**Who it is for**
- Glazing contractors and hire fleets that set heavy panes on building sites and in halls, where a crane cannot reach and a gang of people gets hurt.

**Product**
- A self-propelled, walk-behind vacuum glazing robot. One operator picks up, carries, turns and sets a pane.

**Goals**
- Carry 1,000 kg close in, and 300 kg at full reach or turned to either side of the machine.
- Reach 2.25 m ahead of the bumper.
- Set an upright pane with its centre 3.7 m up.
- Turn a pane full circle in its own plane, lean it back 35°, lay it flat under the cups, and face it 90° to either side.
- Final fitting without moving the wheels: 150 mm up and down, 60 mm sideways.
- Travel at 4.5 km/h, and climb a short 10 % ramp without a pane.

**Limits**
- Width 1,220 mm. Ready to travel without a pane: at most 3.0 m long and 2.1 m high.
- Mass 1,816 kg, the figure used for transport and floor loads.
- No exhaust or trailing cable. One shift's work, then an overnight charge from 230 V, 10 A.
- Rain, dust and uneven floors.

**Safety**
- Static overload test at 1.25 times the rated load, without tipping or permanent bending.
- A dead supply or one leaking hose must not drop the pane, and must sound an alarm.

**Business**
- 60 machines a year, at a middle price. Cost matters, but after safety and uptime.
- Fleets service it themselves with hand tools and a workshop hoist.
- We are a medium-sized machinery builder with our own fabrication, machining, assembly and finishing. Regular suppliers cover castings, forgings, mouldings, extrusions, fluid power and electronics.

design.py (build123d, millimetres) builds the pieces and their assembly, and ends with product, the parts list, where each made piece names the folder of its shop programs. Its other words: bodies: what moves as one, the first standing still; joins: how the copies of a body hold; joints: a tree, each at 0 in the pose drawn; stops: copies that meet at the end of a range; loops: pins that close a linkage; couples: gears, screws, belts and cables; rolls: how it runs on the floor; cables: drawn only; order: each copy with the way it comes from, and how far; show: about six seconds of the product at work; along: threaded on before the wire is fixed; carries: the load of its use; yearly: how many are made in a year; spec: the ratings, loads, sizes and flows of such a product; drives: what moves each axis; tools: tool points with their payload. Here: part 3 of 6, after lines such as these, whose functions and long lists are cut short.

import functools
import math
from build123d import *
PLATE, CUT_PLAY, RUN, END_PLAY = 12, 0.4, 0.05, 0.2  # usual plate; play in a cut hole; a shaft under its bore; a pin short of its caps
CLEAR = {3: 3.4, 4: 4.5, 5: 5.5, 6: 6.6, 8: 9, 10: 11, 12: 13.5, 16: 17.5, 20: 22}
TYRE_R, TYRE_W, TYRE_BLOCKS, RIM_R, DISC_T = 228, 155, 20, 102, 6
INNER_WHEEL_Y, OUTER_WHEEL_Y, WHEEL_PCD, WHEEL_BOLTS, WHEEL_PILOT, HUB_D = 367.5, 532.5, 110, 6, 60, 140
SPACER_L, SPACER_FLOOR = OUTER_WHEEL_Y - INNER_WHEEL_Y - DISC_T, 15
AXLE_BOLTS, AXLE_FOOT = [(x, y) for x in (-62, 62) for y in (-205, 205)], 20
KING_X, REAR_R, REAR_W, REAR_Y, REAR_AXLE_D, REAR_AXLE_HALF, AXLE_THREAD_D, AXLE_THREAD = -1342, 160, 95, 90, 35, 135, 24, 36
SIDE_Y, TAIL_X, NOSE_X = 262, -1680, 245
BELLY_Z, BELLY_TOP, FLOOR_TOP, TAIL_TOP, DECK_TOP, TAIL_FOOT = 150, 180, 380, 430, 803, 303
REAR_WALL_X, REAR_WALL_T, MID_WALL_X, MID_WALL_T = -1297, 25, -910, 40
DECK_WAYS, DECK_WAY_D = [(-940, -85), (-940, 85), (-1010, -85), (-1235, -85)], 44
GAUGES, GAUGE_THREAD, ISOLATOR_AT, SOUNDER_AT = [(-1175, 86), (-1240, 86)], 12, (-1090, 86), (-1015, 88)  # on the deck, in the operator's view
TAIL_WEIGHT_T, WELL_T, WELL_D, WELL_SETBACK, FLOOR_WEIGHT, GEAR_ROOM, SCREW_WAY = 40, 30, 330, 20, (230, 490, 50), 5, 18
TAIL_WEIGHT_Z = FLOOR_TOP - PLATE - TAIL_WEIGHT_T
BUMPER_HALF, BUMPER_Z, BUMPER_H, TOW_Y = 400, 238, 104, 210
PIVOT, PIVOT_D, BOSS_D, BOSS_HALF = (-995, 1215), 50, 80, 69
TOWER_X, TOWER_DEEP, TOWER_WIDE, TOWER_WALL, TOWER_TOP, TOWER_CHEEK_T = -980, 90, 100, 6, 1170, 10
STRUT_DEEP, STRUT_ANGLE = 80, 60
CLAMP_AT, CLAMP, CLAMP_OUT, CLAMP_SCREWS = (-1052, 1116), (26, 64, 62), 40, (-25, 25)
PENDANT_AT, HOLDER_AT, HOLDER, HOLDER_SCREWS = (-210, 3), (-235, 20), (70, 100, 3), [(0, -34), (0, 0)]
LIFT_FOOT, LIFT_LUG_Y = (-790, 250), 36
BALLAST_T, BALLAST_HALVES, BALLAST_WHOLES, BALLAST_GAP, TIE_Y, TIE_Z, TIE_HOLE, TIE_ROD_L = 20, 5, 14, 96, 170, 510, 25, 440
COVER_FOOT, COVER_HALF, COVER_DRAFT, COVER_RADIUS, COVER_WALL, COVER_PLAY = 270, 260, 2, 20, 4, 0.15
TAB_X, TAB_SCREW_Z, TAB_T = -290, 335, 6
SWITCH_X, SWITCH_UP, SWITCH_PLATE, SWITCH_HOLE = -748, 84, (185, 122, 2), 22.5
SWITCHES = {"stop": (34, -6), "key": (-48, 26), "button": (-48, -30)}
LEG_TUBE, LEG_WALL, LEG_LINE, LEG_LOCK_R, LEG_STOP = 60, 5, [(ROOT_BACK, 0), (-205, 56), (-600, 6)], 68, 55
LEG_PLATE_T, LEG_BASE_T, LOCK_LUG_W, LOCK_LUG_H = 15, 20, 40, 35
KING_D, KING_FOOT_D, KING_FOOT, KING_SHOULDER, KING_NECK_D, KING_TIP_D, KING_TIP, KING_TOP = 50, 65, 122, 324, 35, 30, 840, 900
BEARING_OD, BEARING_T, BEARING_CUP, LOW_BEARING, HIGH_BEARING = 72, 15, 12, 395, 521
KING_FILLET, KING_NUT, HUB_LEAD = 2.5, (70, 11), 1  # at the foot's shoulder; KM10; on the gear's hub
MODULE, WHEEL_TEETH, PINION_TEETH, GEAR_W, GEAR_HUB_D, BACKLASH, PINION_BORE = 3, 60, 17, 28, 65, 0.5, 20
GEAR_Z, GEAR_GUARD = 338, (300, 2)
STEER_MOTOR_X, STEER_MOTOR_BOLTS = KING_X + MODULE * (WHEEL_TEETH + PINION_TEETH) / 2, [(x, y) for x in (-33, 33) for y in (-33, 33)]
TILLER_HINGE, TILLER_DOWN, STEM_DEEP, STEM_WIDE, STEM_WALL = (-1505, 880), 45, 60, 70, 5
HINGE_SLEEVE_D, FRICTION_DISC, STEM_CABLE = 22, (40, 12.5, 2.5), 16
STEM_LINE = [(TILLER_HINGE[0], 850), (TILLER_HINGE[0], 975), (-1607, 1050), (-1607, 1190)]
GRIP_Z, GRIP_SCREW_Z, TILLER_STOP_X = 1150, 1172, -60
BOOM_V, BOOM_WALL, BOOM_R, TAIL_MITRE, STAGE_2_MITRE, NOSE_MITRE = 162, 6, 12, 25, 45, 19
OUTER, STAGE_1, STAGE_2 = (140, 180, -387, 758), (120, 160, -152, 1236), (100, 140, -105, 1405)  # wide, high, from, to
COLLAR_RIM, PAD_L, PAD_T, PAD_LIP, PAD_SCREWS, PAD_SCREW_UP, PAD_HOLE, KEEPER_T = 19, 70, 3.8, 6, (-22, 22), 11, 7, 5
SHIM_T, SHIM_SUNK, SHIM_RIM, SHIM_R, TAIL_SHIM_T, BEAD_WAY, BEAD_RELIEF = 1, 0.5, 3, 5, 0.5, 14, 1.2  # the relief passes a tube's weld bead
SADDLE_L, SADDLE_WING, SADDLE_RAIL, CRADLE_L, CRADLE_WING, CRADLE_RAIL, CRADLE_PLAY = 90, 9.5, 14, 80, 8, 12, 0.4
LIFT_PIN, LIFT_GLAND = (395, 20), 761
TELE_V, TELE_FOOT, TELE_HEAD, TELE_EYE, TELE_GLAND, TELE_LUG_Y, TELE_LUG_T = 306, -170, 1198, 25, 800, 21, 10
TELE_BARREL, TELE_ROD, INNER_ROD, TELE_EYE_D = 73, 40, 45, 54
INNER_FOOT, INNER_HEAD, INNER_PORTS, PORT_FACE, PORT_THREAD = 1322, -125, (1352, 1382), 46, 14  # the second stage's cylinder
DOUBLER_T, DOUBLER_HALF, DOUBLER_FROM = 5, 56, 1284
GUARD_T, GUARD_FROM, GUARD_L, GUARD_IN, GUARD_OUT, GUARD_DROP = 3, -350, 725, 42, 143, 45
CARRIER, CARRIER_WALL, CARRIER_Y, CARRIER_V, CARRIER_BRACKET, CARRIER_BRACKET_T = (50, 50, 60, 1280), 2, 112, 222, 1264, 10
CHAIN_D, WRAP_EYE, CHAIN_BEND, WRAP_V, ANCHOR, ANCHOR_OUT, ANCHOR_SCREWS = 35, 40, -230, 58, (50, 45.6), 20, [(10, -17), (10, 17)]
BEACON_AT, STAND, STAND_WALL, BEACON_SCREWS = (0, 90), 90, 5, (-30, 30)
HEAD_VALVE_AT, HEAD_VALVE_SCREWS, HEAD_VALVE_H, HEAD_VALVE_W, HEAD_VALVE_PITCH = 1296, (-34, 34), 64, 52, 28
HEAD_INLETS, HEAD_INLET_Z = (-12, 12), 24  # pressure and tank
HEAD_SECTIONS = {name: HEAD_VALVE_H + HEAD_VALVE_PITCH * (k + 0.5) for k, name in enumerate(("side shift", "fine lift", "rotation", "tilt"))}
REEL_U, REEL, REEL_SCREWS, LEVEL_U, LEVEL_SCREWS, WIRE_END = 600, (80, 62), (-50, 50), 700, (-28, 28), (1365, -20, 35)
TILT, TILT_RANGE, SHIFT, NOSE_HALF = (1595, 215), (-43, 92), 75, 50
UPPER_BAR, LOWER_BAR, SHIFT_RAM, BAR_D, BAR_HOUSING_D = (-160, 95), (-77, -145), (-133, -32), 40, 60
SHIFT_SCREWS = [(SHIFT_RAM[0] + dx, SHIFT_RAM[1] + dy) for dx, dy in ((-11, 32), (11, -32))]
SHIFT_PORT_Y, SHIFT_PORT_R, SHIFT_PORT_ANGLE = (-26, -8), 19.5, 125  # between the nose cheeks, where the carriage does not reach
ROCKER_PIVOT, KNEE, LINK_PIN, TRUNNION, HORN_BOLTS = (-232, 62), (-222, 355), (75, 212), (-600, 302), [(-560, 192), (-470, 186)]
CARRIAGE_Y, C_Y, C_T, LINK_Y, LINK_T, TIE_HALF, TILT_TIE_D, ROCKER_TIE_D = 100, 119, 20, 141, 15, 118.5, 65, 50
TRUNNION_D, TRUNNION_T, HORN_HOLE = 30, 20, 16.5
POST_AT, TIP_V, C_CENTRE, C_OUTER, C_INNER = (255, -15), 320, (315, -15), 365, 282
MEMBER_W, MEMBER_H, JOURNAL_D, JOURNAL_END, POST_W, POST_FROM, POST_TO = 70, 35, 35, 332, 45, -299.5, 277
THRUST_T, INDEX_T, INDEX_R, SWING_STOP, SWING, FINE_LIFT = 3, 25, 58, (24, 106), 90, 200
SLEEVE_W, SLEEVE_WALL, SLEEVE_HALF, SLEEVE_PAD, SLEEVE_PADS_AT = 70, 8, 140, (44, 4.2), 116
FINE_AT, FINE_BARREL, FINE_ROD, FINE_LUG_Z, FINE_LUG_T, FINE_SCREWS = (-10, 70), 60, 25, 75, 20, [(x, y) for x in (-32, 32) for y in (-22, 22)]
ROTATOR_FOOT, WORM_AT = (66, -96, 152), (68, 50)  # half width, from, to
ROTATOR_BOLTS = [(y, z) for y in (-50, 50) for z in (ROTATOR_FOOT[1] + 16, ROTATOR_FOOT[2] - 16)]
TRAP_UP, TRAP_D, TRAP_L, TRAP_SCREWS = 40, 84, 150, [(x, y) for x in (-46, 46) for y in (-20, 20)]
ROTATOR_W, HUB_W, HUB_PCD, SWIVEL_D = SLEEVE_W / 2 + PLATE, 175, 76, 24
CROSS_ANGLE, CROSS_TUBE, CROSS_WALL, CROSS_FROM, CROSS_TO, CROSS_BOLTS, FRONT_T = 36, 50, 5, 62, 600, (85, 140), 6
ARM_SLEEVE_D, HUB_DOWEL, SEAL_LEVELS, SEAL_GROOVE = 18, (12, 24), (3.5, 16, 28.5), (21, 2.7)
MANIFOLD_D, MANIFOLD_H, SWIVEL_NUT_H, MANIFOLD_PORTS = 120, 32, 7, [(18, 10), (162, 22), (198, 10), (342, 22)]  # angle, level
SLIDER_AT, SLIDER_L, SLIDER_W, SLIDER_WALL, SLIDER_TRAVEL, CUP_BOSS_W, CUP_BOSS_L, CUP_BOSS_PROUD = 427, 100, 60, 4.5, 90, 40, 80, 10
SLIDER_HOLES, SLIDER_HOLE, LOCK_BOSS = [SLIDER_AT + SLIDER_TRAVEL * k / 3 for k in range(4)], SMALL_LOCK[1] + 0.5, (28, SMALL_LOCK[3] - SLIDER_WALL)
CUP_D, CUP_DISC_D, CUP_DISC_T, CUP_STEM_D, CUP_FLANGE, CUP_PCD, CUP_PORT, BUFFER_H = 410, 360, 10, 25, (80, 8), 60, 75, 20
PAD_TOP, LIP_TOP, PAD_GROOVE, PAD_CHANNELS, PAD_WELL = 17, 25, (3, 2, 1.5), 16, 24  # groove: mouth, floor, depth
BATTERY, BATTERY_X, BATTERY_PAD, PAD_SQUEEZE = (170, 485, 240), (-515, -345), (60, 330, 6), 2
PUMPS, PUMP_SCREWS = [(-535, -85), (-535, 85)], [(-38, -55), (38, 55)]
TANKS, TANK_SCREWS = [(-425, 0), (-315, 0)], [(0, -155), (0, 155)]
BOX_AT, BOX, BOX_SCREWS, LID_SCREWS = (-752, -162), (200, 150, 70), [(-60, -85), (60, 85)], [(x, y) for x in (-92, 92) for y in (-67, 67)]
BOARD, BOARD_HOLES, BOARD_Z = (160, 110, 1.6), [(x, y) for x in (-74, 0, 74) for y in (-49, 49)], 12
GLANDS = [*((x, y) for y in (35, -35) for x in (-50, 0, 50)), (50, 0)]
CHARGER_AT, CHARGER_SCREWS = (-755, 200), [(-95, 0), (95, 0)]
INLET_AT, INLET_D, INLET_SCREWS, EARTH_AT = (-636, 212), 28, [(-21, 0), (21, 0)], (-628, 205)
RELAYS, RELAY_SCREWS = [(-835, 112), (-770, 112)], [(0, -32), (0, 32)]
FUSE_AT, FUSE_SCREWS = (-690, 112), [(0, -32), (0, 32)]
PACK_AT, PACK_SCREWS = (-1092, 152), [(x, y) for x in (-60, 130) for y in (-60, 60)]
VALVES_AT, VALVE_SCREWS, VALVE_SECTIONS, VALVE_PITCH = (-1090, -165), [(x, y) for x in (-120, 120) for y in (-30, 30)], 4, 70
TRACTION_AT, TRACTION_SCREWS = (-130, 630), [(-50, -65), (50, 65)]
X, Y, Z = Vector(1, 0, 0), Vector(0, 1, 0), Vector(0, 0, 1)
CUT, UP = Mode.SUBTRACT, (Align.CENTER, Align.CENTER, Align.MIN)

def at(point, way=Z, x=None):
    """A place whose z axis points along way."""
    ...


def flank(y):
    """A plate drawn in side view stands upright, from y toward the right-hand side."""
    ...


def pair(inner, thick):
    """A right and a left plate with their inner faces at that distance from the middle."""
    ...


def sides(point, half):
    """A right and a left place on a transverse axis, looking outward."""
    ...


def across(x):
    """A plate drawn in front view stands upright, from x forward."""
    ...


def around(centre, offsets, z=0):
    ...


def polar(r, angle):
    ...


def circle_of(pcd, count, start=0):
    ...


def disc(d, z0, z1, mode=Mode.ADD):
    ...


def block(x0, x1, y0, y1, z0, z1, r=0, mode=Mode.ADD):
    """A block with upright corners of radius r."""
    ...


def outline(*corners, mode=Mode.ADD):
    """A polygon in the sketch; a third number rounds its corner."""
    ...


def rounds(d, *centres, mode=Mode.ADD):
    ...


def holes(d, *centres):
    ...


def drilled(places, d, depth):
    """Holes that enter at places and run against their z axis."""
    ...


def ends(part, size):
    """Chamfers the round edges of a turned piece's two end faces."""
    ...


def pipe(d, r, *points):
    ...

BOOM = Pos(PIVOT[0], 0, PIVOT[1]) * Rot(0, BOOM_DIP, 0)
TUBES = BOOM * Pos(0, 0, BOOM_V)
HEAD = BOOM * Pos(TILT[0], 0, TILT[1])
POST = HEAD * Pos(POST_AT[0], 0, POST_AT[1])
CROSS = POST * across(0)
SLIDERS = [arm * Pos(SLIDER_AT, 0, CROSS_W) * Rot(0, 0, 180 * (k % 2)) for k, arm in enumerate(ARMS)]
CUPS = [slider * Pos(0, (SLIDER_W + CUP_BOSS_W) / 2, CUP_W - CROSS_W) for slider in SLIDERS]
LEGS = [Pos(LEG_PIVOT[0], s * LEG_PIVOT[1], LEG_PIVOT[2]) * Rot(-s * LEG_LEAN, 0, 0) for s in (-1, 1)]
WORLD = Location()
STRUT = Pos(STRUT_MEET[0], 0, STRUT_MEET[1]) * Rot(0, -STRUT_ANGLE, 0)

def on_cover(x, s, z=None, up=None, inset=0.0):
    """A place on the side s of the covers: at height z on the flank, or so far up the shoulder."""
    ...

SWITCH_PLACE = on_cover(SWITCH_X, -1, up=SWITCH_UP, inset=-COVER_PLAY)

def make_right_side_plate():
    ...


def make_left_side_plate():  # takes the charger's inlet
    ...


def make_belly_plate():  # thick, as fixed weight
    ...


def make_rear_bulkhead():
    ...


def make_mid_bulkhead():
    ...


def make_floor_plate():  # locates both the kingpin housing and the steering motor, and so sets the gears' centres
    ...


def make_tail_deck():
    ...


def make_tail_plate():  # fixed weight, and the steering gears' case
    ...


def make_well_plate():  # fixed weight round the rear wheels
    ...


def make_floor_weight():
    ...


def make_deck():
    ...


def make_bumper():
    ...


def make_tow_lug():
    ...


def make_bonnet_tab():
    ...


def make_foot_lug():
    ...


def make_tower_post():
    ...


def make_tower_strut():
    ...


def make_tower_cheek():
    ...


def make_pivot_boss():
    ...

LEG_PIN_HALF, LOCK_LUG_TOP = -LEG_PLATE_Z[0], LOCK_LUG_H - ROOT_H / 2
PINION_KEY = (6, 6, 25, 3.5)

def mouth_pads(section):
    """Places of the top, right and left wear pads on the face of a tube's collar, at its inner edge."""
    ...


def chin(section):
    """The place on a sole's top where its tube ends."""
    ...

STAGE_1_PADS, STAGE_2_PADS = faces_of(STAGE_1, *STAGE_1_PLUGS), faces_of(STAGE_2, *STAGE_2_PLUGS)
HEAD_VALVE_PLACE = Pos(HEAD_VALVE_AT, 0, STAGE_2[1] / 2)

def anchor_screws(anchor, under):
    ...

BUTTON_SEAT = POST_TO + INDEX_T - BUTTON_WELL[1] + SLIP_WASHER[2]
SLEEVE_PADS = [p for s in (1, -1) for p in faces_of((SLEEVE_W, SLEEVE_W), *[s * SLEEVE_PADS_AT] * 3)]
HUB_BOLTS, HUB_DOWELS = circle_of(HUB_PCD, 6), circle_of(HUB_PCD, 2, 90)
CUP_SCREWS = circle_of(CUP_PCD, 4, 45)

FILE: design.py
def make_cup_disc():
    with BuildPart() as part:
        with BuildSketch():
            Circle(CUP_DISC_D / 2)
            holes(8, *CUP_SCREWS)
            holes(10, (0, CUP_PORT))  # M10x1
        extrude(amount=CUP_DISC_T)
    return part.part


PAD_RINGS = range(30, 180, 15)
GROOVE = [(PAD_GROOVE[0] / 2, PAD_TOP), (PAD_GROOVE[1] / 2, PAD_TOP - PAD_GROOVE[2]), (-PAD_GROOVE[1] / 2, PAD_TOP - PAD_GROOVE[2]), (-PAD_GROOVE[0] / 2, PAD_TOP)]
PAD_FACE = [(CUP_D / 2, LIP_TOP), (CUP_D / 2 - 2, LIP_TOP), (CUP_DISC_D / 2 + 2, PAD_TOP), *[(r + x, z) for r in PAD_RINGS[::-1] for x, z in GROOVE],
            *[(PAD_WELL / 2 + x, z) for x, z in GROOVE[:2]], (6, GROOVE[1][1]), (5, CUP_DISC_T + 2), (0, CUP_DISC_T + 2)]
PAD_BACK = [(0, CUP_DISC_T), (CUP_DISC_D / 2, CUP_DISC_T), (CUP_DISC_D / 2, 0), (CUP_DISC_D / 2 + 4, 0), (CUP_DISC_D / 2 + 6, PAD_TOP - 3), (CUP_D / 2 - 0.5, LIP_TOP - 2.5)]


def make_cup_pad():  # a free sealing lip, and lands that grip the glass; radial channels join every ring groove to the port
    with BuildPart() as part:
        with BuildSketch(Plane.XZ):
            outline(*PAD_BACK, *PAD_FACE)
        revolve(axis=Axis.Z)
        with BuildSketch(*[Plane(Rot(0, 0, 360 * k / PAD_CHANNELS) * across(PAD_WELL / 2 - 2)) for k in range(PAD_CHANNELS)]):
            outline(*GROOVE)
        extrude(amount=PAD_RINGS[-1] - PAD_WELL / 2 + 2, mode=CUT)
        drilled([Pos(0, CUP_PORT, PAD_TOP)], 8, PAD_TOP - CUP_DISC_T + 1)
    return part.part


# ---------------------------------------------------------------- standard parts

HEX = {4: 7, 5: 8, 6: 10, 8: 13, 10: 16, 12: 18, 16: 24, 20: 30, 24: 36}
SOCKET = {3: (5.5, 2.5), 4: (7, 3), 5: (8.5, 4), 6: (10, 5), 8: (13, 6), 10: (16, 8), 12: (18, 10), 16: (24, 14), 20: (30, 17)}


def hexagon(af, z0, z1, mode=Mode.ADD):
    add(Solid.extrude(Face(Wire.make_polygon([(*polar(af / math.sqrt(3), 60 * k), z0) for k in range(6)])), (0, 0, z1 - z0)), mode=mode)


def cap_screw(d, long):
    with BuildPart() as part:
        disc(d, -long, 0)
        disc(SOCKET[d][0], 0, d)
        ends(part, d / 15)
        hexagon(SOCKET[d][1], 0.45 * d, d, CUT)
    return part.part


def button_screw(d, long):
    with BuildPart() as part:
        with BuildSketch(Plane.XZ):
            with BuildLine():
                Polyline((0.38 * d, 0.55 * d), (0, 0.55 * d), (0, -long), (d / 2, -long), (d / 2, 0), (0.875 * d, 0), (0.875 * d, 0.08 * d))
                RadiusArc((0.875 * d, 0.08 * d), (0.38 * d, 0.55 * d), -0.9 * d)
            make_face()
        revolve(axis=Axis.Z)
        hexagon(0.62 * d, 0.15 * d, d, CUT)
    return part.part


def countersunk_screw(d, long):
    with BuildPart() as part:
        disc(d, -long, 0)
        Cone(0.5 * d, 1.12 * d, 0.62 * d, align=(Align.CENTER, Align.CENTER, Align.MAX))
        hexagon(0.63 * d, -0.4 * d, 0, CUT)
    return part.part


def threaded_rod(d, long):
    with BuildPart() as part:
        disc(d, -long, 0)
        ends(part, 0.03 * d)
    return part.part


def set_screw(d, long):
    with BuildPart() as part:
        disc(d, -long, 0)
        ends(part, d / 12)
        hexagon(d / 2, -d / 2, 0, CUT)
    return part.part


def hex_bolt(d, long):
    with BuildPart() as part:
        disc(d, -long, 0)
        hexagon(HEX[d], 0, 0.625 * d)
    return part.part


def lock_nut(d):
    with BuildPart() as part:
        hexagon(HEX[d], 0, 0.9 * d)
        disc(0.93 * HEX[d], 0, 1.2 * d)
        disc(d, 0, 1.2 * d, CUT)
    return part.part


def ring(d, bore, high, edge=0):
    with BuildPart() as part:
        disc(d, 0, high)
        disc(bore, 0, high, CUT)
        if edge:
            ends(part, edge)
    return part.part


def wrapped_bush(bore, long):  # ISO 3547, 0.06 over its H7 seat
    return ring(bore + (5 if bore > 45 else 4) + 0.06, bore, long, 0.5)


def dowel(d, long):
    with BuildPart() as part:
        disc(d, 0, long)
        ends(part, d / 10)
    return part.part


def magnet(d, high):
    with BuildPart() as part:
        disc(d, 0, high)
        ends(part, 0.15)
    return part.part


def parallel_key(wide, high, long):
    with BuildPart() as part:
        with BuildSketch():
            SlotOverall(long, wide, rotation=90)
        extrude(amount=high)
    return part.part


def make_bearing_cup():
    with BuildPart() as part:
        disc(BEARING_OD, 0, BEARING_CUP)
        Cone(31.2, 33.9, BEARING_CUP, align=UP, mode=CUT)
    return part.part


def make_bearing_cone():
    with BuildPart() as part:
        with BuildSketch(Plane.XZ):
            outline((KING_D / 2, 0), (28.5, 0), (28.5, 1), (31.38, 1), (33.85, BEARING_CUP), (32.5, 13.5), (30.5, 13.5), (30.5, BEARING_T), (KING_D / 2, BEARING_T))
        revolve(axis=Axis.Z)
    return part.part


def make_kingpin_nut():
    with BuildPart() as part:
        add(ring(KING_NUT[0], KING_D, KING_NUT[1]))
        with PolarLocations(KING_NUT[0] / 2, 4):
            block(-2.5, 2.5, -3, 3, 0, KING_NUT[1], mode=CUT)
    return part.part


def shaft_seal(shaft, bore, wide):
    """Its closed side lies at z = 0."""
    r, outer = shaft / 2, bore / 2
    with BuildPart() as part:
        with BuildSketch(Plane.XZ):
            outline((r + 1.5, 0), (outer, 0), (outer, wide), (outer - 2, wide), (outer - 2, 2), (r + 3, 2), (r + 3, wide - 1), (r + 1.5, wide - 0.5), (r, wide - 2), (r + 1.5, 2))
        revolve(axis=Axis.Z)
    return part.part


def plunger_body(size):
    d, pin_d, _, long, flats, high, *_ = size
    with BuildPart() as part:
        disc(d, -long, 0)
        hexagon(flats, 0, high)
        disc(pin_d + 0.06, -long, high, CUT)
    return part.part


def plunger_pin(size, lobes=0):
    _, pin_d, travel, long, _, seat, knob_d, knob_h = size
    low, r, top = -long - travel, knob_d / 2, seat + knob_h
    with BuildPart() as part:
        with BuildSketch(Plane.XZ):
            outline((0, low), (pin_d / 2 - 1, low), (pin_d / 2, low + 1), (pin_d / 2, seat), (0.6 * r, seat), (0.6 * r, top - 20, 6), (r, top - 13, 4), (r, top - 2, 7), (0, top))
        revolve(axis=Axis.Z)
        for k in range(lobes):
            with Locations(polar(1.15 * r, 360 * k / lobes)):
                disc(0.6 * r, seat, top, CUT)
    return part.part


def o_ring(bore, cord):
    with BuildPart() as part:
        Torus((bore + cord) / 2, cord / 2)
    return part.part


def grommet(hole, wall, panel):
    with BuildPart() as part:
        disc(hole + 2 * wall, 0, 3)
        disc(hole, -panel, 0)
        disc(hole + 3, -panel - 3, -panel)
        disc(hole - 2 * wall, -panel - 3, 3, CUT)
    return part.part


def make_stem_plug():  # grips the tiller's lead
    x, y = STEM_DEEP / 2, STEM_WIDE / 2
    with BuildPart() as part:
        block(-x, x, -y, y, 0, 3, 2 * STEM_WALL)
        wall = STEM_WALL - RIB_GRIP
        block(wall - x, x - wall, wall - y, y - wall, -12, 0, 2 * STEM_WALL - wall)
        drilled([Pos(STEM_CABLE, 0, 3)], 10, 15)
    return part.part


RIB_GRIP = 0.045


def tube_plug(outer, wall):
    inner = outer / 2 - wall + RIB_GRIP
    with BuildPart() as part:
        block(-inner, inner, -inner, inner, -16, 0, wall + RIB_GRIP)
        block(-inner + 3, inner - 3, -inner + 3, inner - 3, -16, -2, 2, CUT)
        block(-outer / 2, outer / 2, -outer / 2, outer / 2, 0, 5, 2 * wall)
    return part.part


def make_carrier_bush():  # keeps the hoses off the tube's edge
    x, y = CARRIER[0] / 2, CARRIER[1] / 2
    with BuildPart() as part:
        block(-x, x, -y, y, 0, 3, 4)
        block(2 - RIB_GRIP - x, x - 2 + RIB_GRIP, 2 - RIB_GRIP - y, y - 2 + RIB_GRIP, -14, 0, 2 + RIB_GRIP)
        block(5 - x, x - 5, 5 - y, y - 5, -14, 3, 10, CUT)
    return part.part


def make_chain_anchor():  # the end link of the energy chain
    long, wide = ANCHOR
    with BuildPart() as part:
        with BuildSketch(Plane.YZ):
            RectangleRounded(wide, wide, 3)
            holes(CHAIN_D + 2, (0, 0))
        extrude(amount=long / 2, both=True)
        drilled(anchor_screws(WORLD, wide / 2), 4, 10)
    return part.part


def make_hose_clamp():
    deep, long, high = CLAMP
    with BuildPart() as part:
        block(-deep / 2, deep / 2, -long / 2, long / 2, 0, high, 4)
        drilled([at((deep / 2, 0, CLAMP_OUT), X)], CHAIN_D, deep)
        drilled([Pos(0, y, high) for y in CLAMP_SCREWS], CLEAR[6], high)
    return part.part


def make_port_union():  # a long banjo that is screwed in from outside the tube
    with BuildPart() as part:
        disc(PORT_THREAD, -12, 0)
        disc(18, 0, 28)
        disc(22, 28, 44)
        hexagon(19, 44, 51)
        with Locations(at((0, 0, 36), X)):
            disc(12, 0, 26)
            disc(6, 0, 26, CUT)
        disc(6, -12, 39, CUT)
    return part.part


def make_leg_foot():
    with BuildPart() as part:
        disc(80, 0, 40)
        fillet(part.edges().filter_by(GeomType.CIRCLE), 5)
        add(tube_plug(LEG_TUBE, LEG_WALL))
    return part.part


def make_hose_nipple():
    with BuildPart() as part:
        disc(10, -9, 0)
        hexagon(14, 0, 7)
        disc(9, 7, 26)
        disc(6, -9, 26, CUT)
    return part.part


def make_hose_elbow():
    with BuildPart() as part:
        disc(10, -8, 0)
        block(-7, 7, -7, 7, 0, 18, 3)
        with Locations(at((0, 0, 11), X)):
            disc(9, 0, 28)
            disc(6, 0, 28, CUT)
        disc(6, -8, 13, CUT)
    return part.part


# ---------------------------------------------------------------- bought units: running gear

def ring_of(half):
    """A wheel part turned from one half of its section."""
    with BuildPart() as body:
        with BuildSketch(Plane.XZ):
            outline(*half, *[(c[0], -c[1], *c[2:]) for c in half[::-1]])
        revolve(axis=Axis.Z)
    return body.part


def tread_block(*corners):
    half = TYRE_W / 2
    with BuildPart() as part:
        with BuildSketch(Plane.YZ.offset(160)):
            outline(*corners)
        extrude(amount=80)
        add(ring_of([(184, half - 12), (196, half - 1), (TYRE_R - 13, half - 4), (TYRE_R - 5, half - 13), (TYRE_R, 18)]).rotate(Axis.Z, 180), mode=Mode.INTERSECT)
    return part.part


def make_front_tyre():
    half, pitch = TYRE_W / 2, 360 / TYRE_BLOCKS
    middle = tread_block((-22, -21), (0, -29), (22, -21), (30, 0), (22, 21), (0, 29), (-22, 21), (-30, 0))
    shoulders = [tread_block((-28, s * 38), (0, s * 25), (28, s * 38), (24, s * 90), (-24, s * 90)).rotate(Axis.Z, pitch / 2) for s in (-1, 1)]
    with BuildPart() as part:
        add(ring_of([(RIM_R, 54), (121, 54), (124, 65), (158, half + 3, 70), (200, half - 9), (TYRE_R - 13, half - 21), (TYRE_R - 8, 14)]).rotate(Axis.Z, 4))
        add([lug.rotate(Axis.Z, k * pitch, transform=True) for k in range(TYRE_BLOCKS) for lug in (middle, *shoulders)])
    return part.part


def make_front_rim():
    with BuildPart() as part:
        add(ring_of([(RIM_R, 54), (120, 54), (123, 63, 2), (117, 66, 2), (113, 59, 2), (RIM_R - 4, 59, 3), (RIM_R - 5, 30), (RIM_R - 12, 22), (RIM_R - 14, DISC_T / 2), (WHEEL_PILOT / 2, DISC_T / 2)]))
        drilled([Pos(*p, DISC_T) for p in circle_of(WHEEL_PCD, WHEEL_BOLTS)], CLEAR[12], 2 * DISC_T)
        drilled([Pos(*p, DISC_T) for p in circle_of(158, WHEEL_BOLTS, 30)], 13, 2 * DISC_T)
    return part.part


def make_rear_tyre():
    return ring_of([(100, 38), (112, REAR_W / 2, 8), (REAR_R, REAR_W / 2, 22)])

def make_rear_hub():
    inside, outside = KING_FOOT_D / 2 + 0.5 - REAR_Y, REAR_AXLE_HALF - 0.5 - REAR_Y
    with BuildPart() as part:
        with BuildSketch(Plane.XZ):
            outline((REAR_AXLE_D / 2, inside), (28, inside), (28, -40), (42, -40), (48, -12, 6), (90, -12, 6), (94, -38), (100, -38),
                    (100, 38), (94, 38), (90, 22, 6), (48, 22, 6), (42, outside), (REAR_AXLE_D / 2, outside))
        revolve(axis=Axis.Z)
    return part.part


FLANGE_Y = INNER_WHEEL_Y - DISC_T / 2


def make_transaxle():
    foot = BELLY_TOP - TYRE_R
    with BuildPart() as part:
        with Locations(flank(0)):
            disc(70, 30 - FLANGE_Y, FLANGE_Y - 30)
            disc(160, -65, 65)
            with Locations((-148, 62)):
                disc(130, -65, 20)
                disc(140, 20, 205)
                disc(110, 205, 240)
        with BuildSketch(Plane.XZ.offset(-65)):
            outline((0, -40), (30, 70), (-125, 120), (-160, 0))
        extrude(amount=85)
        for y in (-205, 205):
            block(-80, 80, y - 25, y + 25, foot, foot + AXLE_FOOT, 10)
            block(-36, 36, y - 25, y + 25, foot, 0)
        drilled([Pos(*p, foot + AXLE_FOOT) for p in AXLE_BOLTS], CLEAR[16], AXLE_FOOT)
        drilled(sides((0, 0), FLANGE_Y - 30), 40, 120)
        block(-165, -130, -170, -110, 120, 145)  # terminals
    return part.part


def make_half_shaft():
    with BuildPart() as part:
        disc(40 - RUN, -149.5, 0)
        disc(60, -29.5, 0)
        disc(HUB_D, -20, 0)
        disc(WHEEL_PILOT - 0.1, 0, 14)
        drilled([Pos(*p) for p in circle_of(WHEEL_PCD, WHEEL_BOLTS)], 12, 20)
    return part.part


def make_steering_motor():
    with BuildPart() as part:
        block(-42, 42, -42, 42, 0, 10, 8)
        disc(50, -PLATE, 0)
        disc(72, 10, 110)
        disc(66, 110, 235)
        disc(50, 235, 262)
        disc(25, -PLATE, 40, CUT)
        drilled([Pos(*p, 10) for p in STEER_MOTOR_BOLTS], CLEAR[8], 10)
    return part.part


PINION_FOOT = GEAR_Z - FLOOR_TOP


def make_steering_shaft():  # with its key
    with BuildPart() as part:
        disc(25 - RUN, PINION_FOOT + GEAR_W, 39.5)
        disc(PINION_BORE - 0.02, PINION_FOOT + END_PLAY, 0)
        with Locations(at((PINION_BORE / 2 - PINION_KEY[3], 0, PINION_FOOT + GEAR_W / 2), X)):
            add(parallel_key(PINION_KEY[0] - 0.02, *PINION_KEY[1:3]))
        drilled([at((0, 0, PINION_FOOT + END_PLAY), -Z)], 8, 18)
    return part.part


GRIP_ROWS = [(0, 0, 76, 88), (45, -2, 78, 94), (110, -12, 92, 138), (175, -24, 104, 168), (222, -32, 92, 150), (240, -35, 66, 120)]  # z, x, deep, wide
GRIP_AXIS = (-26, 188)


def make_tiller_head():
    x, z = GRIP_AXIS
    with BuildPart() as part:
        for high, mid, deep, wide in GRIP_ROWS:
            with BuildSketch(Plane.XY.offset(high)):
                with Locations((mid, 0)):
                    RectangleRounded(deep, wide, deep / 6)
        loft()
        for s in (-1, 1):
            add(pipe(32, 38, (x, s * 60, z), (x, s * 205, z), (-12, s * 205, 92), (-2, s * 30, 52)))
            with Locations(at((0, s * 39, GRIP_SCREW_Z - GRIP_Z), s * Y)):
                disc(14, 0, 20, CUT)
                disc(CLEAR[5], -10, 0, CUT)
        block(-STEM_DEEP / 2 - 0.2, STEM_DEEP / 2 + 0.2, -STEM_WIDE / 2, STEM_WIDE / 2, 0, STEM_LINE[3][1] - GRIP_Z, 2 * STEM_WALL, CUT)
        with Locations(at((27, 0, 148), X)):
            block(-26, 26, -22, 22, 0, 12, 8, CUT)  # sunk front cover
        with Locations(*sides(GRIP_AXIS, 84)):
            disc(90, 0, 24, CUT)
            disc(32, -10, 24)
    return part.part


def make_drive_paddle():
    with BuildPart() as part:
        with BuildSketch():
            Circle(31)
            SlotOverall(84, 24, rotation=70)
            holes(32, (0, 0))
        extrude(amount=20)
    return part.part


def make_belly_pad():
    with BuildPart() as part:
        for high, deep, wide in ((0, 66, 104), (16, 60, 96), (27, 36, 70)):
            with BuildSketch(Plane.XY.offset(high)):
                RectangleRounded(deep, wide, deep / 4)
        loft()
    return part.part


# ---------------------------------------------------------------- bought units: hydraulics

def eye(d, bore, half, z=0):
    with Locations(at((0, 0, z), Y)):
        disc(d, -half, half)
        disc(bore, -half, half, CUT)


def piston_rod(d, long, eye_d, bore, half):
    """A rod that hangs from its eye."""
    with BuildPart() as part:
        disc(d - RUN, -long, -bore / 2 - 3)
        eye(eye_d, bore, half)
    return part.part


def make_lift_barrel():
    with BuildPart() as part:
        disc(104, 56, LIFT_GLAND)
        disc(112, LIFT_GLAND - 75, LIFT_GLAND)
        ends(part, 5)
        block(-30, 30, -30, 30, 24, 60)
        eye(80, BAR_D, LIFT_LUG_Y - 0.5)
        block(45, 92, -30, 30, 110, 200, 4)  # counterbalance valve and pressure sensor
        block(45, 80, -14, 14, LIFT_GLAND - 120, LIFT_GLAND - 86, 4)
        disc(50, 90, LIFT_GLAND, CUT)
        add(make_lift_pipe(), mode=CUT)
    return part.part


def make_lift_pipe():
    return pipe(14, 10, (68, 0, LIFT_GLAND - 108), (68, 0, LIFT_GLAND - 170), (62, 0, LIFT_GLAND - 220), (62, 0, 188))


TELE_L = TELE_GLAND - TELE_FOOT
TELE_VALVE, TELE_PORT = (135 - TELE_FOOT, 305 - TELE_FOOT), TELE_L - 58


FEED_PIPE, TOP_PIPE, FEED_CLAMP = (6, -58), (-49, 0), TELE_VALVE[1] + 190


def make_telescope_barrel():  # x points down, y to the left
    with BuildPart() as part:
        disc(TELE_BARREL, 40, TELE_L)
        ends(part, 3)
        block(-17, 17, -17, 17, 16, 44)
        eye(TELE_EYE_D, TELE_EYE, TELE_LUG_Y - 0.5)
        with Locations(FEED_PIPE):
            disc(48, *TELE_VALVE)  # holding valve
            for z, long in ((TELE_VALVE[1] - 30, 30), (FEED_CLAMP, 20), (TELE_PORT, 34)):
                block(-18, 18, -18, -FEED_PIPE[1], z, z + long, 5)
            with Locations(at((-18, 16, FEED_CLAMP + 10), -X)):
                hexagon(13, 0, 6)  # the pipe clamp's bolt
        for z in (200, TELE_PORT + 8):
            block(TOP_PIPE[0] - 10, 0, -12, 12, z, z + 26, 3)
        disc(TELE_ROD, 60, TELE_L, CUT)
        add([make_telescope_feed_pipe(), make_telescope_pipe()], mode=CUT)
    return part.part


def make_telescope_feed_pipe():
    with BuildPart() as part:
        with Locations(FEED_PIPE):
            disc(22, TELE_VALVE[1] - 12, TELE_PORT + 12)
            for z in (TELE_VALVE[1], TELE_VALVE[1] + 245, TELE_PORT - 22):
                hexagon(32, z, z + 22)
    return part.part


def make_telescope_pipe():
    with BuildPart() as part:
        with Locations(TOP_PIPE):
            disc(12, 214, TELE_PORT + 20)
            for z in (226, TELE_PORT - 8):
                hexagon(19, z, z + 16)
    return part.part


INNER_GLAND, INNER_EYE_HALF = 1290, STAGE_2[0] / 2 - BOOM_WALL - 0.5


def make_inner_barrel():
    with BuildPart() as part:
        disc(TELE_BARREL, 18, INNER_GLAND)
        eye(48, TELE_EYE, INNER_EYE_HALF)
        block(-PORT_FACE, -16, -14, 14, INNER_FOOT - INNER_PORTS[1] - 14, 40, 3)  # holding valve
        drilled([at((-PORT_FACE, 0, INNER_FOOT - u), -X) for u in INNER_PORTS], PORT_THREAD, 14)
        disc(INNER_ROD, 85, INNER_GLAND, CUT)
    return part.part


TILT_GLAND, TILT_TAIL = 135, -465


def make_tilt_barrel():  # x points down
    with BuildPart() as part:
        disc(92, TILT_TAIL + 25, TILT_GLAND)
        ends(part, 6)
        disc(44, TILT_TAIL, TILT_TAIL + 25)
        disc(95, TILT_TAIL + 52, TILT_TAIL + 62)  # the port's band
        disc(95, TILT_GLAND - 50, TILT_GLAND - 6)
        disc(108, -24, 24)
        with Locations(at((0, 0, 0), Y)):
            disc(44, TRUNNION_T + 0.5 - CARRIAGE_Y, CARRIAGE_Y - TRUNNION_T - 0.5)
            disc(TRUNNION_D - RUN, -CARRIAGE_Y - 2, CARRIAGE_Y + 2)
        block(-80, 0, -24, 24, 45, 100, 4)  # double holding valve
        block(-74, 0, -12, 12, TILT_TAIL + 45, TILT_TAIL + 70, 3)
        disc(35, TILT_TAIL + 50, TILT_GLAND, CUT)
        add(make_tilt_pipe(), mode=CUT)
    return part.part


def make_tilt_pipe():
    return pipe(12, 20, (-64, 0, TILT_TAIL + 58), (-64, 0, TILT_TAIL + 130), (-55, 0, TILT_TAIL + 180), (-55, 0, -100), (-68, 0, -40), (-68, 0, 57))


SHIFT_PORTS = [Pos(*SHIFT_RAM, -NOSE_HALF - y) * Rot(0, 0, SHIFT_PORT_ANGLE) * across(SHIFT_PORT_R) for y in SHIFT_PORT_Y]


def make_shift_barrel():  # drawn on the face of the right nose cheek; its double wall leads the oil to the far end
    with BuildPart() as part:
        with BuildSketch():
            with BuildLine(mode=Mode.PRIVATE) as spine:
                Line(*SHIFT_SCREWS)
            SlotArc(spine.edge(), 22)
            rounds(50, SHIFT_RAM)
            holes(CLEAR[8], *SHIFT_SCREWS)
        extrude(amount=6)
        with Locations(SHIFT_RAM):
            disc(42, -122, 0)
            disc(16, -112, 6, CUT)
        with Locations(*SHIFT_PORTS):
            disc(17, 0, 2, CUT)
        drilled(SHIFT_PORTS, 10, 10)  # M10x1
    return part.part


def ram_rod(d, long, thread):
    """A rod with a tapped end."""
    with BuildPart() as part:
        disc(d - RUN, -long, 0)
        drilled([Pos(0, 0)], thread, 2.5 * thread)
    return part.part


def make_fine_barrel():
    with BuildPart() as part:
        disc(FINE_BARREL, -135, 160)  # the transducer sits in its foot
        ends(part, 3)
        block(-41, 41, -33, 33, FINE_LUG_Z - 10, FINE_LUG_Z, 6)
        drilled([Pos(*p, FINE_LUG_Z) for p in FINE_SCREWS], CLEAR[8], 10)
        block(-12, 12, 0, 40, -90, -50, 3)  # check valves
        disc(FINE_ROD, -102, 160, CUT)
    return part.part


def make_rotator():  # its motor points up the post, so that it passes the carriage when the head is swung
    half, low, high = ROTATOR_FOOT
    with BuildPart() as part:
        block(-half, half, low, high, 0, PLATE, 14)
        disc(112, PLATE, 90)
        with Locations(at((WORM_AT[0], 0, WORM_AT[1]), Y)):
            disc(56, -48, 40)  # worm
            disc(62, 40, 122)  # orbit motor
        drilled([Pos(*p, PLATE) for p in ROTATOR_BOLTS], CLEAR[12], PLATE)
        disc(80, 30, 90, CUT)
    return part.part


HUB_FRONT = HUB_W + PLATE + CROSS_TUBE + FRONT_T


def make_rotator_flange():
    face = HUB_W - ROTATOR_W
    with BuildPart() as part:
        disc(80 - RUN, 30.1, face)
        disc(104, 90.5, face)
        disc(SWIVEL_D - RUN, face, HUB_FRONT + MANIFOLD_H - ROTATOR_W)  # the stem carries both vacuum channels
        disc(20, face, HUB_FRONT + MANIFOLD_H + SWIVEL_NUT_H - ROTATOR_W)
        drilled([Pos(*p, face) for p in HUB_BOLTS], 10, 20)
        drilled([Pos(*p, face) for p in HUB_DOWELS], HUB_DOWEL[0], HUB_DOWEL[1] - PLATE)
        for levels, (floor, wide) in (([level for _, level in MANIFOLD_PORTS[:2]], (SWIVEL_D - 7, 5)), (SEAL_LEVELS, SEAL_GROOVE)):
            with Locations(*[(0, 0, HUB_FRONT - ROTATOR_W + level - wide / 2) for level in levels]):
                add(ring(SWIVEL_D + 2, floor, wide), mode=CUT)
    return part.part


def make_swivel_nut():
    with BuildPart() as part:
        disc(56, 0, 2)
        hexagon(30, 2, SWIVEL_NUT_H)
        disc(20, 0, SWIVEL_NUT_H, CUT)
    return part.part


def make_power_pack():
    with BuildPart() as part:
        block(-168, 168, -90, 90, 0, 230, 15)
        block(60, 150, -75, 20, 230, 345, 6)
        with Locations(at((0, -28, 295), X)):
            disc(115, -150, 60)
        with Locations((110, 55)):
            disc(44, 230, 262)  # filler and breather
        drilled([at((*p, 0), -Z) for p in PACK_SCREWS], 8, 16)
    return part.part


def make_valve_block():
    with BuildPart() as part:
        half = VALVE_SECTIONS * VALVE_PITCH / 2 + 10
        block(-half, half, -45, 45, 0, 90, 4)
        with GridLocations(VALVE_PITCH, 0, VALVE_SECTIONS, 1):
            block(1 - VALVE_PITCH / 2, VALVE_PITCH / 2 - 1, -30, 30, 90, 135, 3)
            with Locations(at((0, 0, 112), Y)):
                disc(36, -72, 72)
        drilled([at((*p, 0), -Z) for p in VALVE_SCREWS], 8, 16)
    return part.part


HEAD_VALVE_TOP = HEAD_VALVE_H + HEAD_VALVE_PITCH * len(HEAD_SECTIONS)


def make_head_valve_block():  # its sections stand behind the carriage's horns
    half = HEAD_VALVE_W / 2
    with BuildPart() as part:
        block(-half, half, -44, 44, 0, HEAD_VALVE_H, 4)
        with Locations(*[at((x, 0, HEAD_INLET_Z), Y) for x in HEAD_INLETS]):
            hexagon(19, 0, 56)
        for z in HEAD_SECTIONS.values():
            block(-half, half, -half, half, z - HEAD_VALVE_PITCH / 2, z + HEAD_VALVE_PITCH / 2, 4)
            with Locations(*[at((0, s * half / 2, z), X) for s in (-1, 1)]):
                disc(24, -half - 32, -half + 4)  # solenoid
        block(-half, half, -half, half, HEAD_VALVE_TOP, HEAD_VALVE_TOP + 20, 8)  # driver
        drilled([Pos(0, y, HEAD_VALVE_H) for y in HEAD_VALVE_SCREWS], CLEAR[6], HEAD_VALVE_H)
    return part.part


# ---------------------------------------------------------------- bought units: electrics and vacuum

FOOT_T = 5


def foot_plate(screws, rim=10, d=6):
    """The mounting foot of a unit."""
    x, y = (max(abs(p[k]) for p in screws) + rim for k in (0, 1))
    block(-x, x, -y, y, 0, FOOT_T, 5)
    drilled([Pos(*p, FOOT_T) for p in screws], CLEAR[d], FOOT_T)


def make_battery():
    deep, long, high = BATTERY
    with BuildPart() as part:
        block(-deep / 2, deep / 2, -long / 2, long / 2, 0, high, 8)
        with Locations((-45, 208), (45, 208)):
            disc(18, high, high + 18)
    return part.part


def make_battery_pad():
    with BuildPart() as part:
        Box(*BATTERY_PAD, align=UP)
    return part.part


def make_vacuum_pump():
    with BuildPart() as part:
        foot_plate(PUMP_SCREWS, d=5)
        block(-28, 28, -62, -8, FOOT_T, 105, 8)
        with Locations(at((0, 0, 32), Y)):
            disc(56, -10, 72)
    return part.part


def make_vacuum_tank():
    with BuildPart() as part:
        with Locations(at((0, 0, 52), Y)):
            disc(100, -140, 140)
        fillet(part.edges().filter_by(GeomType.CIRCLE), 25)
        foot_plate(TANK_SCREWS, d=5)
        block(-20, 20, -110, -30, 90, 128, 4)  # filter, check valve, switch and release valve
        with Locations((0, 90)):
            disc(8, 95, 120)  # barb for the gauge's hose
    return part.part


def make_vacuum_trap():
    with BuildPart() as part:
        disc(TRAP_D, FOOT_T, TRAP_L)
        fillet(part.edges().sort_by(Axis.Z)[-1], 14)
        foot_plate(TRAP_SCREWS, 7, 5)
    return part.part


def make_charger():
    with BuildPart() as part:
        foot_plate(CHARGER_SCREWS)
        block(-82, 82, -36, 36, 0, 150, 6)
        with Locations(*[(x, 0) for x in range(-60, 61, 20)]):
            block(-4, 4, -36, 36, 135, 150, mode=CUT)
    return part.part


def make_mains_inlet():
    with BuildPart() as part:
        block(-27, 27, -19, 19, 0, 4, 5)
        disc(INLET_D, -40, 0)
        disc(INLET_D + 4, 4, 14)
        drilled([Pos(*p, 4) for p in INLET_SCREWS], CLEAR[4], 4)
    return part.part


def make_contactor():
    with BuildPart() as part:
        foot_plate(RELAY_SCREWS, 8)
        block(-24, 24, -22, 22, 0, 95, 6)
        with Locations((-12, 0), (12, 0)):
            disc(8, 95, 112)
    return part.part


def make_fuse_holder():
    with BuildPart() as part:
        foot_plate(FUSE_SCREWS, 8)
        block(-40, 40, -24, 24, 0, 35, 5)
        with Locations((-28, -13), (-28, 13), (28, 0)):
            disc(8, 35, 50)
    return part.part


def make_traction_controller():
    with BuildPart() as part:
        foot_plate(TRACTION_SCREWS)
        block(-58, 58, -54, 54, 0, 50, 6)
        with Locations(*[(x, -35) for x in (-36, -12, 12, 36)]):
            disc(12, 50, 60)
    return part.part


def make_control_box():
    x, y, high = BOX[0] / 2, BOX[1] / 2, BOX[2]
    with BuildPart() as part:
        block(-x, x, -y, y, 0, high, 8)
        block(3 - x, x - 3, 3 - y, y - 3, 3, high, 5, CUT)
        with Locations(*BOX_SCREWS):
            block(-12, 12, -11, 11, 0, FOOT_T, 4)
        with Locations(*LID_SCREWS):
            disc(12, 0, high)
        with Locations(*BOARD_HOLES):
            disc(7, 0, BOARD_Z)
        drilled([Pos(*p, FOOT_T) for p in BOX_SCREWS], CLEAR[6], FOOT_T)
        drilled([Pos(*p, high) for p in LID_SCREWS], 4, 12)
        drilled([Pos(*p, BOARD_Z) for p in BOARD_HOLES], 3, 8)
    return part.part


def make_control_lid():
    with BuildPart() as part:
        block(-BOX[0] / 2, BOX[0] / 2, -BOX[1] / 2, BOX[1] / 2, 0, 4, 8)
        with Locations(*GLANDS):
            hexagon(22, 4, 18)
            disc(12, 0, 18, CUT)
        drilled([Pos(*p, 4) for p in LID_SCREWS], CLEAR[4], 4)
    return part.part


def angle_sensor():
    with BuildPart() as part:
        foot_plate([(x, 0) for x in LEVEL_SCREWS], 8, 5)
        block(-20, 20, -18, 18, 0, 22, 5)
    return part.part


def make_length_sensor():
    with BuildPart() as part:
        foot_plate([(0, y) for y in REEL_SCREWS], 8, 5)
        block(-REEL[0] / 2, REEL[0] / 2, -REEL[0] / 2, REEL[0] / 2, 0, REEL[1], 14)
    return part.part


def make_beacon_base():
    with BuildPart() as part:
        disc(104, 0, 30)
        ends(part, 2)
        disc(86, FOOT_T, 30, CUT)
        disc(87.4, 19.5, 24, CUT)  # groove for the bead of the lens
        drilled([Pos(x, 0, FOOT_T) for x in BEACON_SCREWS], CLEAR[5], FOOT_T)
        disc(12, 0, FOOT_T, CUT)
    return part.part


def make_beacon_lens():
    with BuildPart() as part:
        with BuildSketch(Plane.XZ):
            outline((43, 30), (49, 30), (45, 98, 14), (0, 100), (0, 96), (41, 94, 10), (43, 40), (41, 30), (41, 20), (42.6, 20), (43.5, 23), (43.5, 23.8), (43, 23.8))
        revolve(axis=Axis.Z)
    return part.part


PENDANT_MAGNETS = [(-55, 0), (55, 0)]


def make_pendant():
    with BuildPart() as part:
        block(-95, 95, -52, 52, 0, 40, 14)
        with Locations(*[(x, y) for x in (-65, -30, 5, 40) for y in (-24, 24)]):
            block(-11, 11, -18, 18, 40, 41, 3)
        with Locations(at((95, 28, 20), X)):
            disc(28, 0, 22)  # stop button
        with Locations(at((-95, -28, 20), -X)):
            disc(18, 0, 20)
        with Locations(*PENDANT_MAGNETS):
            disc(30.1, 0, 5, CUT)
    return part.part


SWITCH_GRIP = COVER_WALL + COVER_PLAY + SWITCH_PLATE[2]


def switch_head(d, high, under=0, grip=SWITCH_GRIP):
    """The part of a 22 mm panel switch that goes in from the front."""
    with BuildPart() as part:
        disc(22, -grip - 12, under)
        disc(29, under, under + 10)
        disc(d, under + high - 16, under + high)
        disc(22, under, under + high)
        fillet(part.edges().sort_by(Axis.Z)[-1], 4)
    return part.part


def make_switch_contacts():
    with BuildPart() as part:
        disc(30, -14, 0)
        block(-19, 19, -11, 11, -42, -14, 2)
        disc(22, -13, 0, CUT)
    return part.part


def make_isolator_knob():
    with BuildPart() as part:
        add(switch_head(40, 20, grip=PLATE))
        block(-24, 24, -6, 6, 10, 34, 5)
    return part.part


def make_isolator():
    with BuildPart() as part:
        block(-28, 28, -22, 22, -44, 0, 6)
        with Locations(*[at((x, 0, -28), Y) for x in (-15, 15)]):
            disc(10, 0, 42)
        disc(22, -13, 0, CUT)
    return part.part


GAUGE_D, DIAL_Z = 50, 30


def make_vacuum_gauge():
    with BuildPart() as part:
        disc(GAUGE_D, 8, DIAL_Z + 5)
        ends(part, 1.5)
        disc(GAUGE_D - 5, DIAL_Z, DIAL_Z + 5, CUT)
        hexagon(17, 0, 8)
        disc(GAUGE_THREAD, -PLATE, 0)
        disc(6, -PLATE - 14, 0)
        disc(4, DIAL_Z, DIAL_Z + 2)
        block(-4, 18, -0.8, 0.8, DIAL_Z + 1, DIAL_Z + 2)  # pointer
    return part.part


def make_gauge_dial():
    with BuildPart() as part:
        with BuildSketch():
            Circle(GAUGE_D / 2 - 2.6)
            holes(4.2, (0, 0))
            with PolarLocations(19, 11, 0, 270, endpoint=True):
                Rectangle(4, 0.8, mode=CUT)
        extrude(amount=0.5)
    return part.part


# ---------------------------------------------------------------- where things stand

def on(frame, places):
    return [frame * p for p in places]


def on_each(frames, *places):
    return [frame * p for frame in frames for p in places]


def sunk(places, depth):
    return [p * Pos(0, 0, -depth) for p in places]


def at_each(centres, offsets, z):
    return [Pos(*p) for c in centres for p in around(c, offsets, z)]


def axle(point):
    return Pos(point[0], 0, point[1]) * flank(0)


def lugs(point, inner, thick):
    return on(Pos(point[0], 0, point[1]), pair(inner, thick))


def leg_plates(z):
    return [LEGS[0] * Pos(0, 0, z), LEGS[1] * Pos(0, 0, z + LEG_PLATE_T) * Rot(180, 0, 0)]


def both_hands(place):
    return [Rot(0, 0, 180) * place, place]


KING = Pos(KING_X, 0, 0)
BEARINGS = [KING * at((0, 0, LOW_BEARING), -Z), KING * Pos(0, 0, HIGH_BEARING)]
STEER_MOTOR = Pos(STEER_MOTOR_X, 0, FLOOR_TOP)
HINGE = Pos(TILLER_HINGE[0], 0, TILLER_HINGE[1])
GRIP = Pos(STEM_LINE[3][0], 0, GRIP_Z)
FLANGES = sides((0, TYRE_R), FLANGE_Y)
SPACERS = sunk(FLANGES, -DISC_T)
WHEELS = [w for flange in FLANGES for w in (flange * Pos(0, 0, DISC_T / 2), flange * Pos(0, 0, DISC_T * 1.5 + SPACER_L) * Rot(0, 0, 180 / WHEEL_BOLTS))]
REAR_WHEELS = sides((KING_X, REAR_R), REAR_Y)
BALLAST_X = [REAR_WALL_X - BALLAST_T * k for k in range(1, BALLAST_HALVES + BALLAST_WHOLES + 1)]
TIE_ENDS = [at((BALLAST_X[-1], s * TIE_Y, TIE_Z), -X) for s in (-1, 1)]
LOCK_LUGS = [leg * Pos(0, 0, LOCK_LUG_TOP - LOCK_LUG_H / 2) * Rot(0, 0, 90 * s) for leg, s in zip(LEGS, (-1, 1))]
LOCKS = [POST * Pos(0, -INDEX_R, TIP_V + MEMBER_H / 2), *on_each(LOCK_LUGS, Pos(LEG_LOCK_R, 0, LOCK_LUG_H / 2))]
SWITCH_AT = {name: SWITCH_PLACE * Pos(*p, SWITCH_PLATE[2]) for name, p in SWITCHES.items()}
CONTROL_BOX = Pos(*BOX_AT, BELLY_TOP)
INLET = at((INLET_AT[0], SIDE_Y + PLATE, INLET_AT[1]), Y)
CUP_LOCKS = [slider * at((0, -SLIDER_W / 2 - LOCK_BOSS[1], 0), -Y) for slider in SLIDERS]
SLEEVE = POST * Rot(0, -90, 0)
SLEEVE_SEATS = [SLEEVE * p * at((0, 0, -SLEEVE_WALL), -Z) for p in SLEEVE_PADS]
TRACTION = across(REAR_WALL_X + REAR_WALL_T) * Pos(*TRACTION_AT)
BEACON = BOOM * Pos(*BEACON_AT, BOOM_V + OUTER[1] / 2 + GUARD_T + STAND)
PENDANT = STRUT * Pos(*PENDANT_AT, STRUT_DEEP / 2)
CLAMPS = sides(CLAMP_AT, TOWER_WIDE / 2 + TOWER_CHEEK_T)
MOUTHS = on(TUBES, mouth_pads(OUTER) + mouth_pads(STAGE_1))
SHIMS = [pad * Pos(-PAD_L / 2, 0, -SHIM_T) for pad in MOUTHS]
CHINS = on(TUBES, [chin(OUTER), chin(STAGE_1)])
CRADLES = on_each(CHINS, Pos(CRADLE_L / 2, 0))
GUSSETS = [place * p for place, section in zip(CHINS, (OUTER, STAGE_1)) for p in pair(section[0] / 2 - 4, PLATE)]
TAILS = on(TUBES, STAGE_1_PADS), on(TUBES, STAGE_2_PADS)
GUIDE = BOOM * Pos(0, CARRIER_Y, CARRIER_V) * across(OUTER[3] + PLATE)
HEAD_VALVE = TUBES * HEAD_VALVE_PLACE
ROD_SEAT = POST * Pos(*FINE_AT, BUTTON_SEAT)
TRAP = POST * at((-SLEEVE_W / 2, 0, TRAP_UP), -X, Z)
SWING_SENSOR = POST * Pos(0, 0, TIP_V + MEMBER_H / 2) * Rot(0, 0, 90)
ROTATOR = CROSS * Pos(0, 0, ROTATOR_W)
MANIFOLD = CROSS * Pos(0, 0, HUB_FRONT)
ELBOWS = [cup * at((0, CUP_PORT, 0), -Z, (X if k % 2 else -X) - Y) for k, cup in enumerate(CUPS)]
PIN_CAPS = [*sides(LIFT_FOOT, LIFT_LUG_Y + PLATE), *on(BOOM, sides(LIFT_PIN, LIFT_LUG_Y + PLATE)),
            *on(HEAD, sides(UPPER_BAR, CARRIAGE_Y + PLATE) + sides(LOWER_BAR, CARRIAGE_Y + PLATE) + sides((0, 0), C_Y + C_T) + sides(ROCKER_PIVOT, C_Y + C_T)
                + sides(KNEE, LINK_Y + LINK_T) + sides(LINK_PIN, LINK_Y + LINK_T)), KING * Pos(0, 0, KING_TOP)]
SMALL_CAPS = [*on(BOOM, sides((TELE_FOOT, TELE_V), TELE_LUG_Y + TELE_LUG_T) + sides((TELE_HEAD, TELE_V), TELE_LUG_Y + TELE_LUG_T) + sides((INNER_FOOT, BOOM_V), STAGE_2[0] / 2 + DOUBLER_T)),
              *(leg * at((0, 0, s * LEG_PIN_HALF), s * Z) for leg in LEGS for s in (1, -1)), STEER_MOTOR * at((0, 0, PINION_FOOT), -Z)]
PIVOT_CAPS = on(BOOM, sides((0, 0), OUTER[0] / 2 + PLATE))
BELLY_SCREWS = at_each([BOX_AT], BOX_SCREWS, BELLY_TOP + FOOT_T) + at_each([CHARGER_AT], CHARGER_SCREWS, BELLY_TOP + FOOT_T) + at_each(RELAYS, RELAY_SCREWS, BELLY_TOP + FOOT_T) + at_each([FUSE_AT], FUSE_SCREWS, BELLY_TOP + FOOT_T)


def put_at(places, piece):
    return [p * piece for p in places]


if __name__ == "__main__":
    assembly = Compound(children=[
        Pos(0, 0, BELLY_Z) * make_belly_plate(),  # Belly plate-1
        pair(SIDE_Y, PLATE)[0] * make_right_side_plate(),  # Right side plate-1
        pair(SIDE_Y, PLATE)[1] * make_left_side_plate(),  # Left side plate-1
        across(REAR_WALL_X) * make_rear_bulkhead(),  # Rear bulkhead-1
        across(MID_WALL_X) * make_mid_bulkhead(),  # Mid bulkhead-1
        Pos(0, 0, FLOOR_TOP - PLATE) * make_floor_plate(),  # Floor plate-1
        Pos(0, 0, FLOOR_TOP) * make_tail_deck(),  # Tail deck-1

        Pos(0, 0, TAIL_WEIGHT_Z) * make_tail_plate(),  # Tail plate-1
        Pos(0, 0, TAIL_WEIGHT_Z - WELL_T) * make_well_plate(),  # Well plate-1
        Pos(0, 0, TAIL_WEIGHT_Z - WELL_T - FLOOR_WEIGHT[2]) * make_floor_weight(),  # Floor weight-1
        Pos(0, 0, DECK_TOP - PLATE) * make_deck(),  # Deck-1
        *put_at([Pos(*p, DECK_TOP) for p in DECK_WAYS], grommet(DECK_WAY_D, 4, PLATE)),  # Deck grommet
        across(NOSE_X) * Pos(0, BUMPER_Z) * make_bumper(),  # Bumper-1
        *put_at(lugs((NOSE_X + PLATE, BUMPER_Z), TOW_Y - PLATE / 2, PLATE), make_tow_lug()),  # Tow lug
        *put_at([on_cover(TAB_X, s, z=TAB_SCREW_Z, inset=COVER_WALL + TAB_T + RUN) for s in (-1, 1)], make_bonnet_tab()),  # Bonnet tab
        *put_at(lugs(LIFT_FOOT, LIFT_LUG_Y, PLATE), make_foot_lug()),  # Foot lug
        Pos(TOWER_X, 0, 0) * Rot(0, -90, 0) * make_tower_post(),  # Tower post-1
        STRUT * make_tower_strut(),  # Tower strut-1
        *put_at(lugs(PIVOT, TOWER_WIDE / 2, TOWER_CHEEK_T), make_tower_cheek()),  # Tower cheek
        axle(PIVOT) * make_pivot_boss(),  # Pivot boss-1
        *put_at(sunk(sides(PIVOT, BOSS_HALF), 40), wrapped_bush(PIVOT_D, 40)),  # Pivot bush
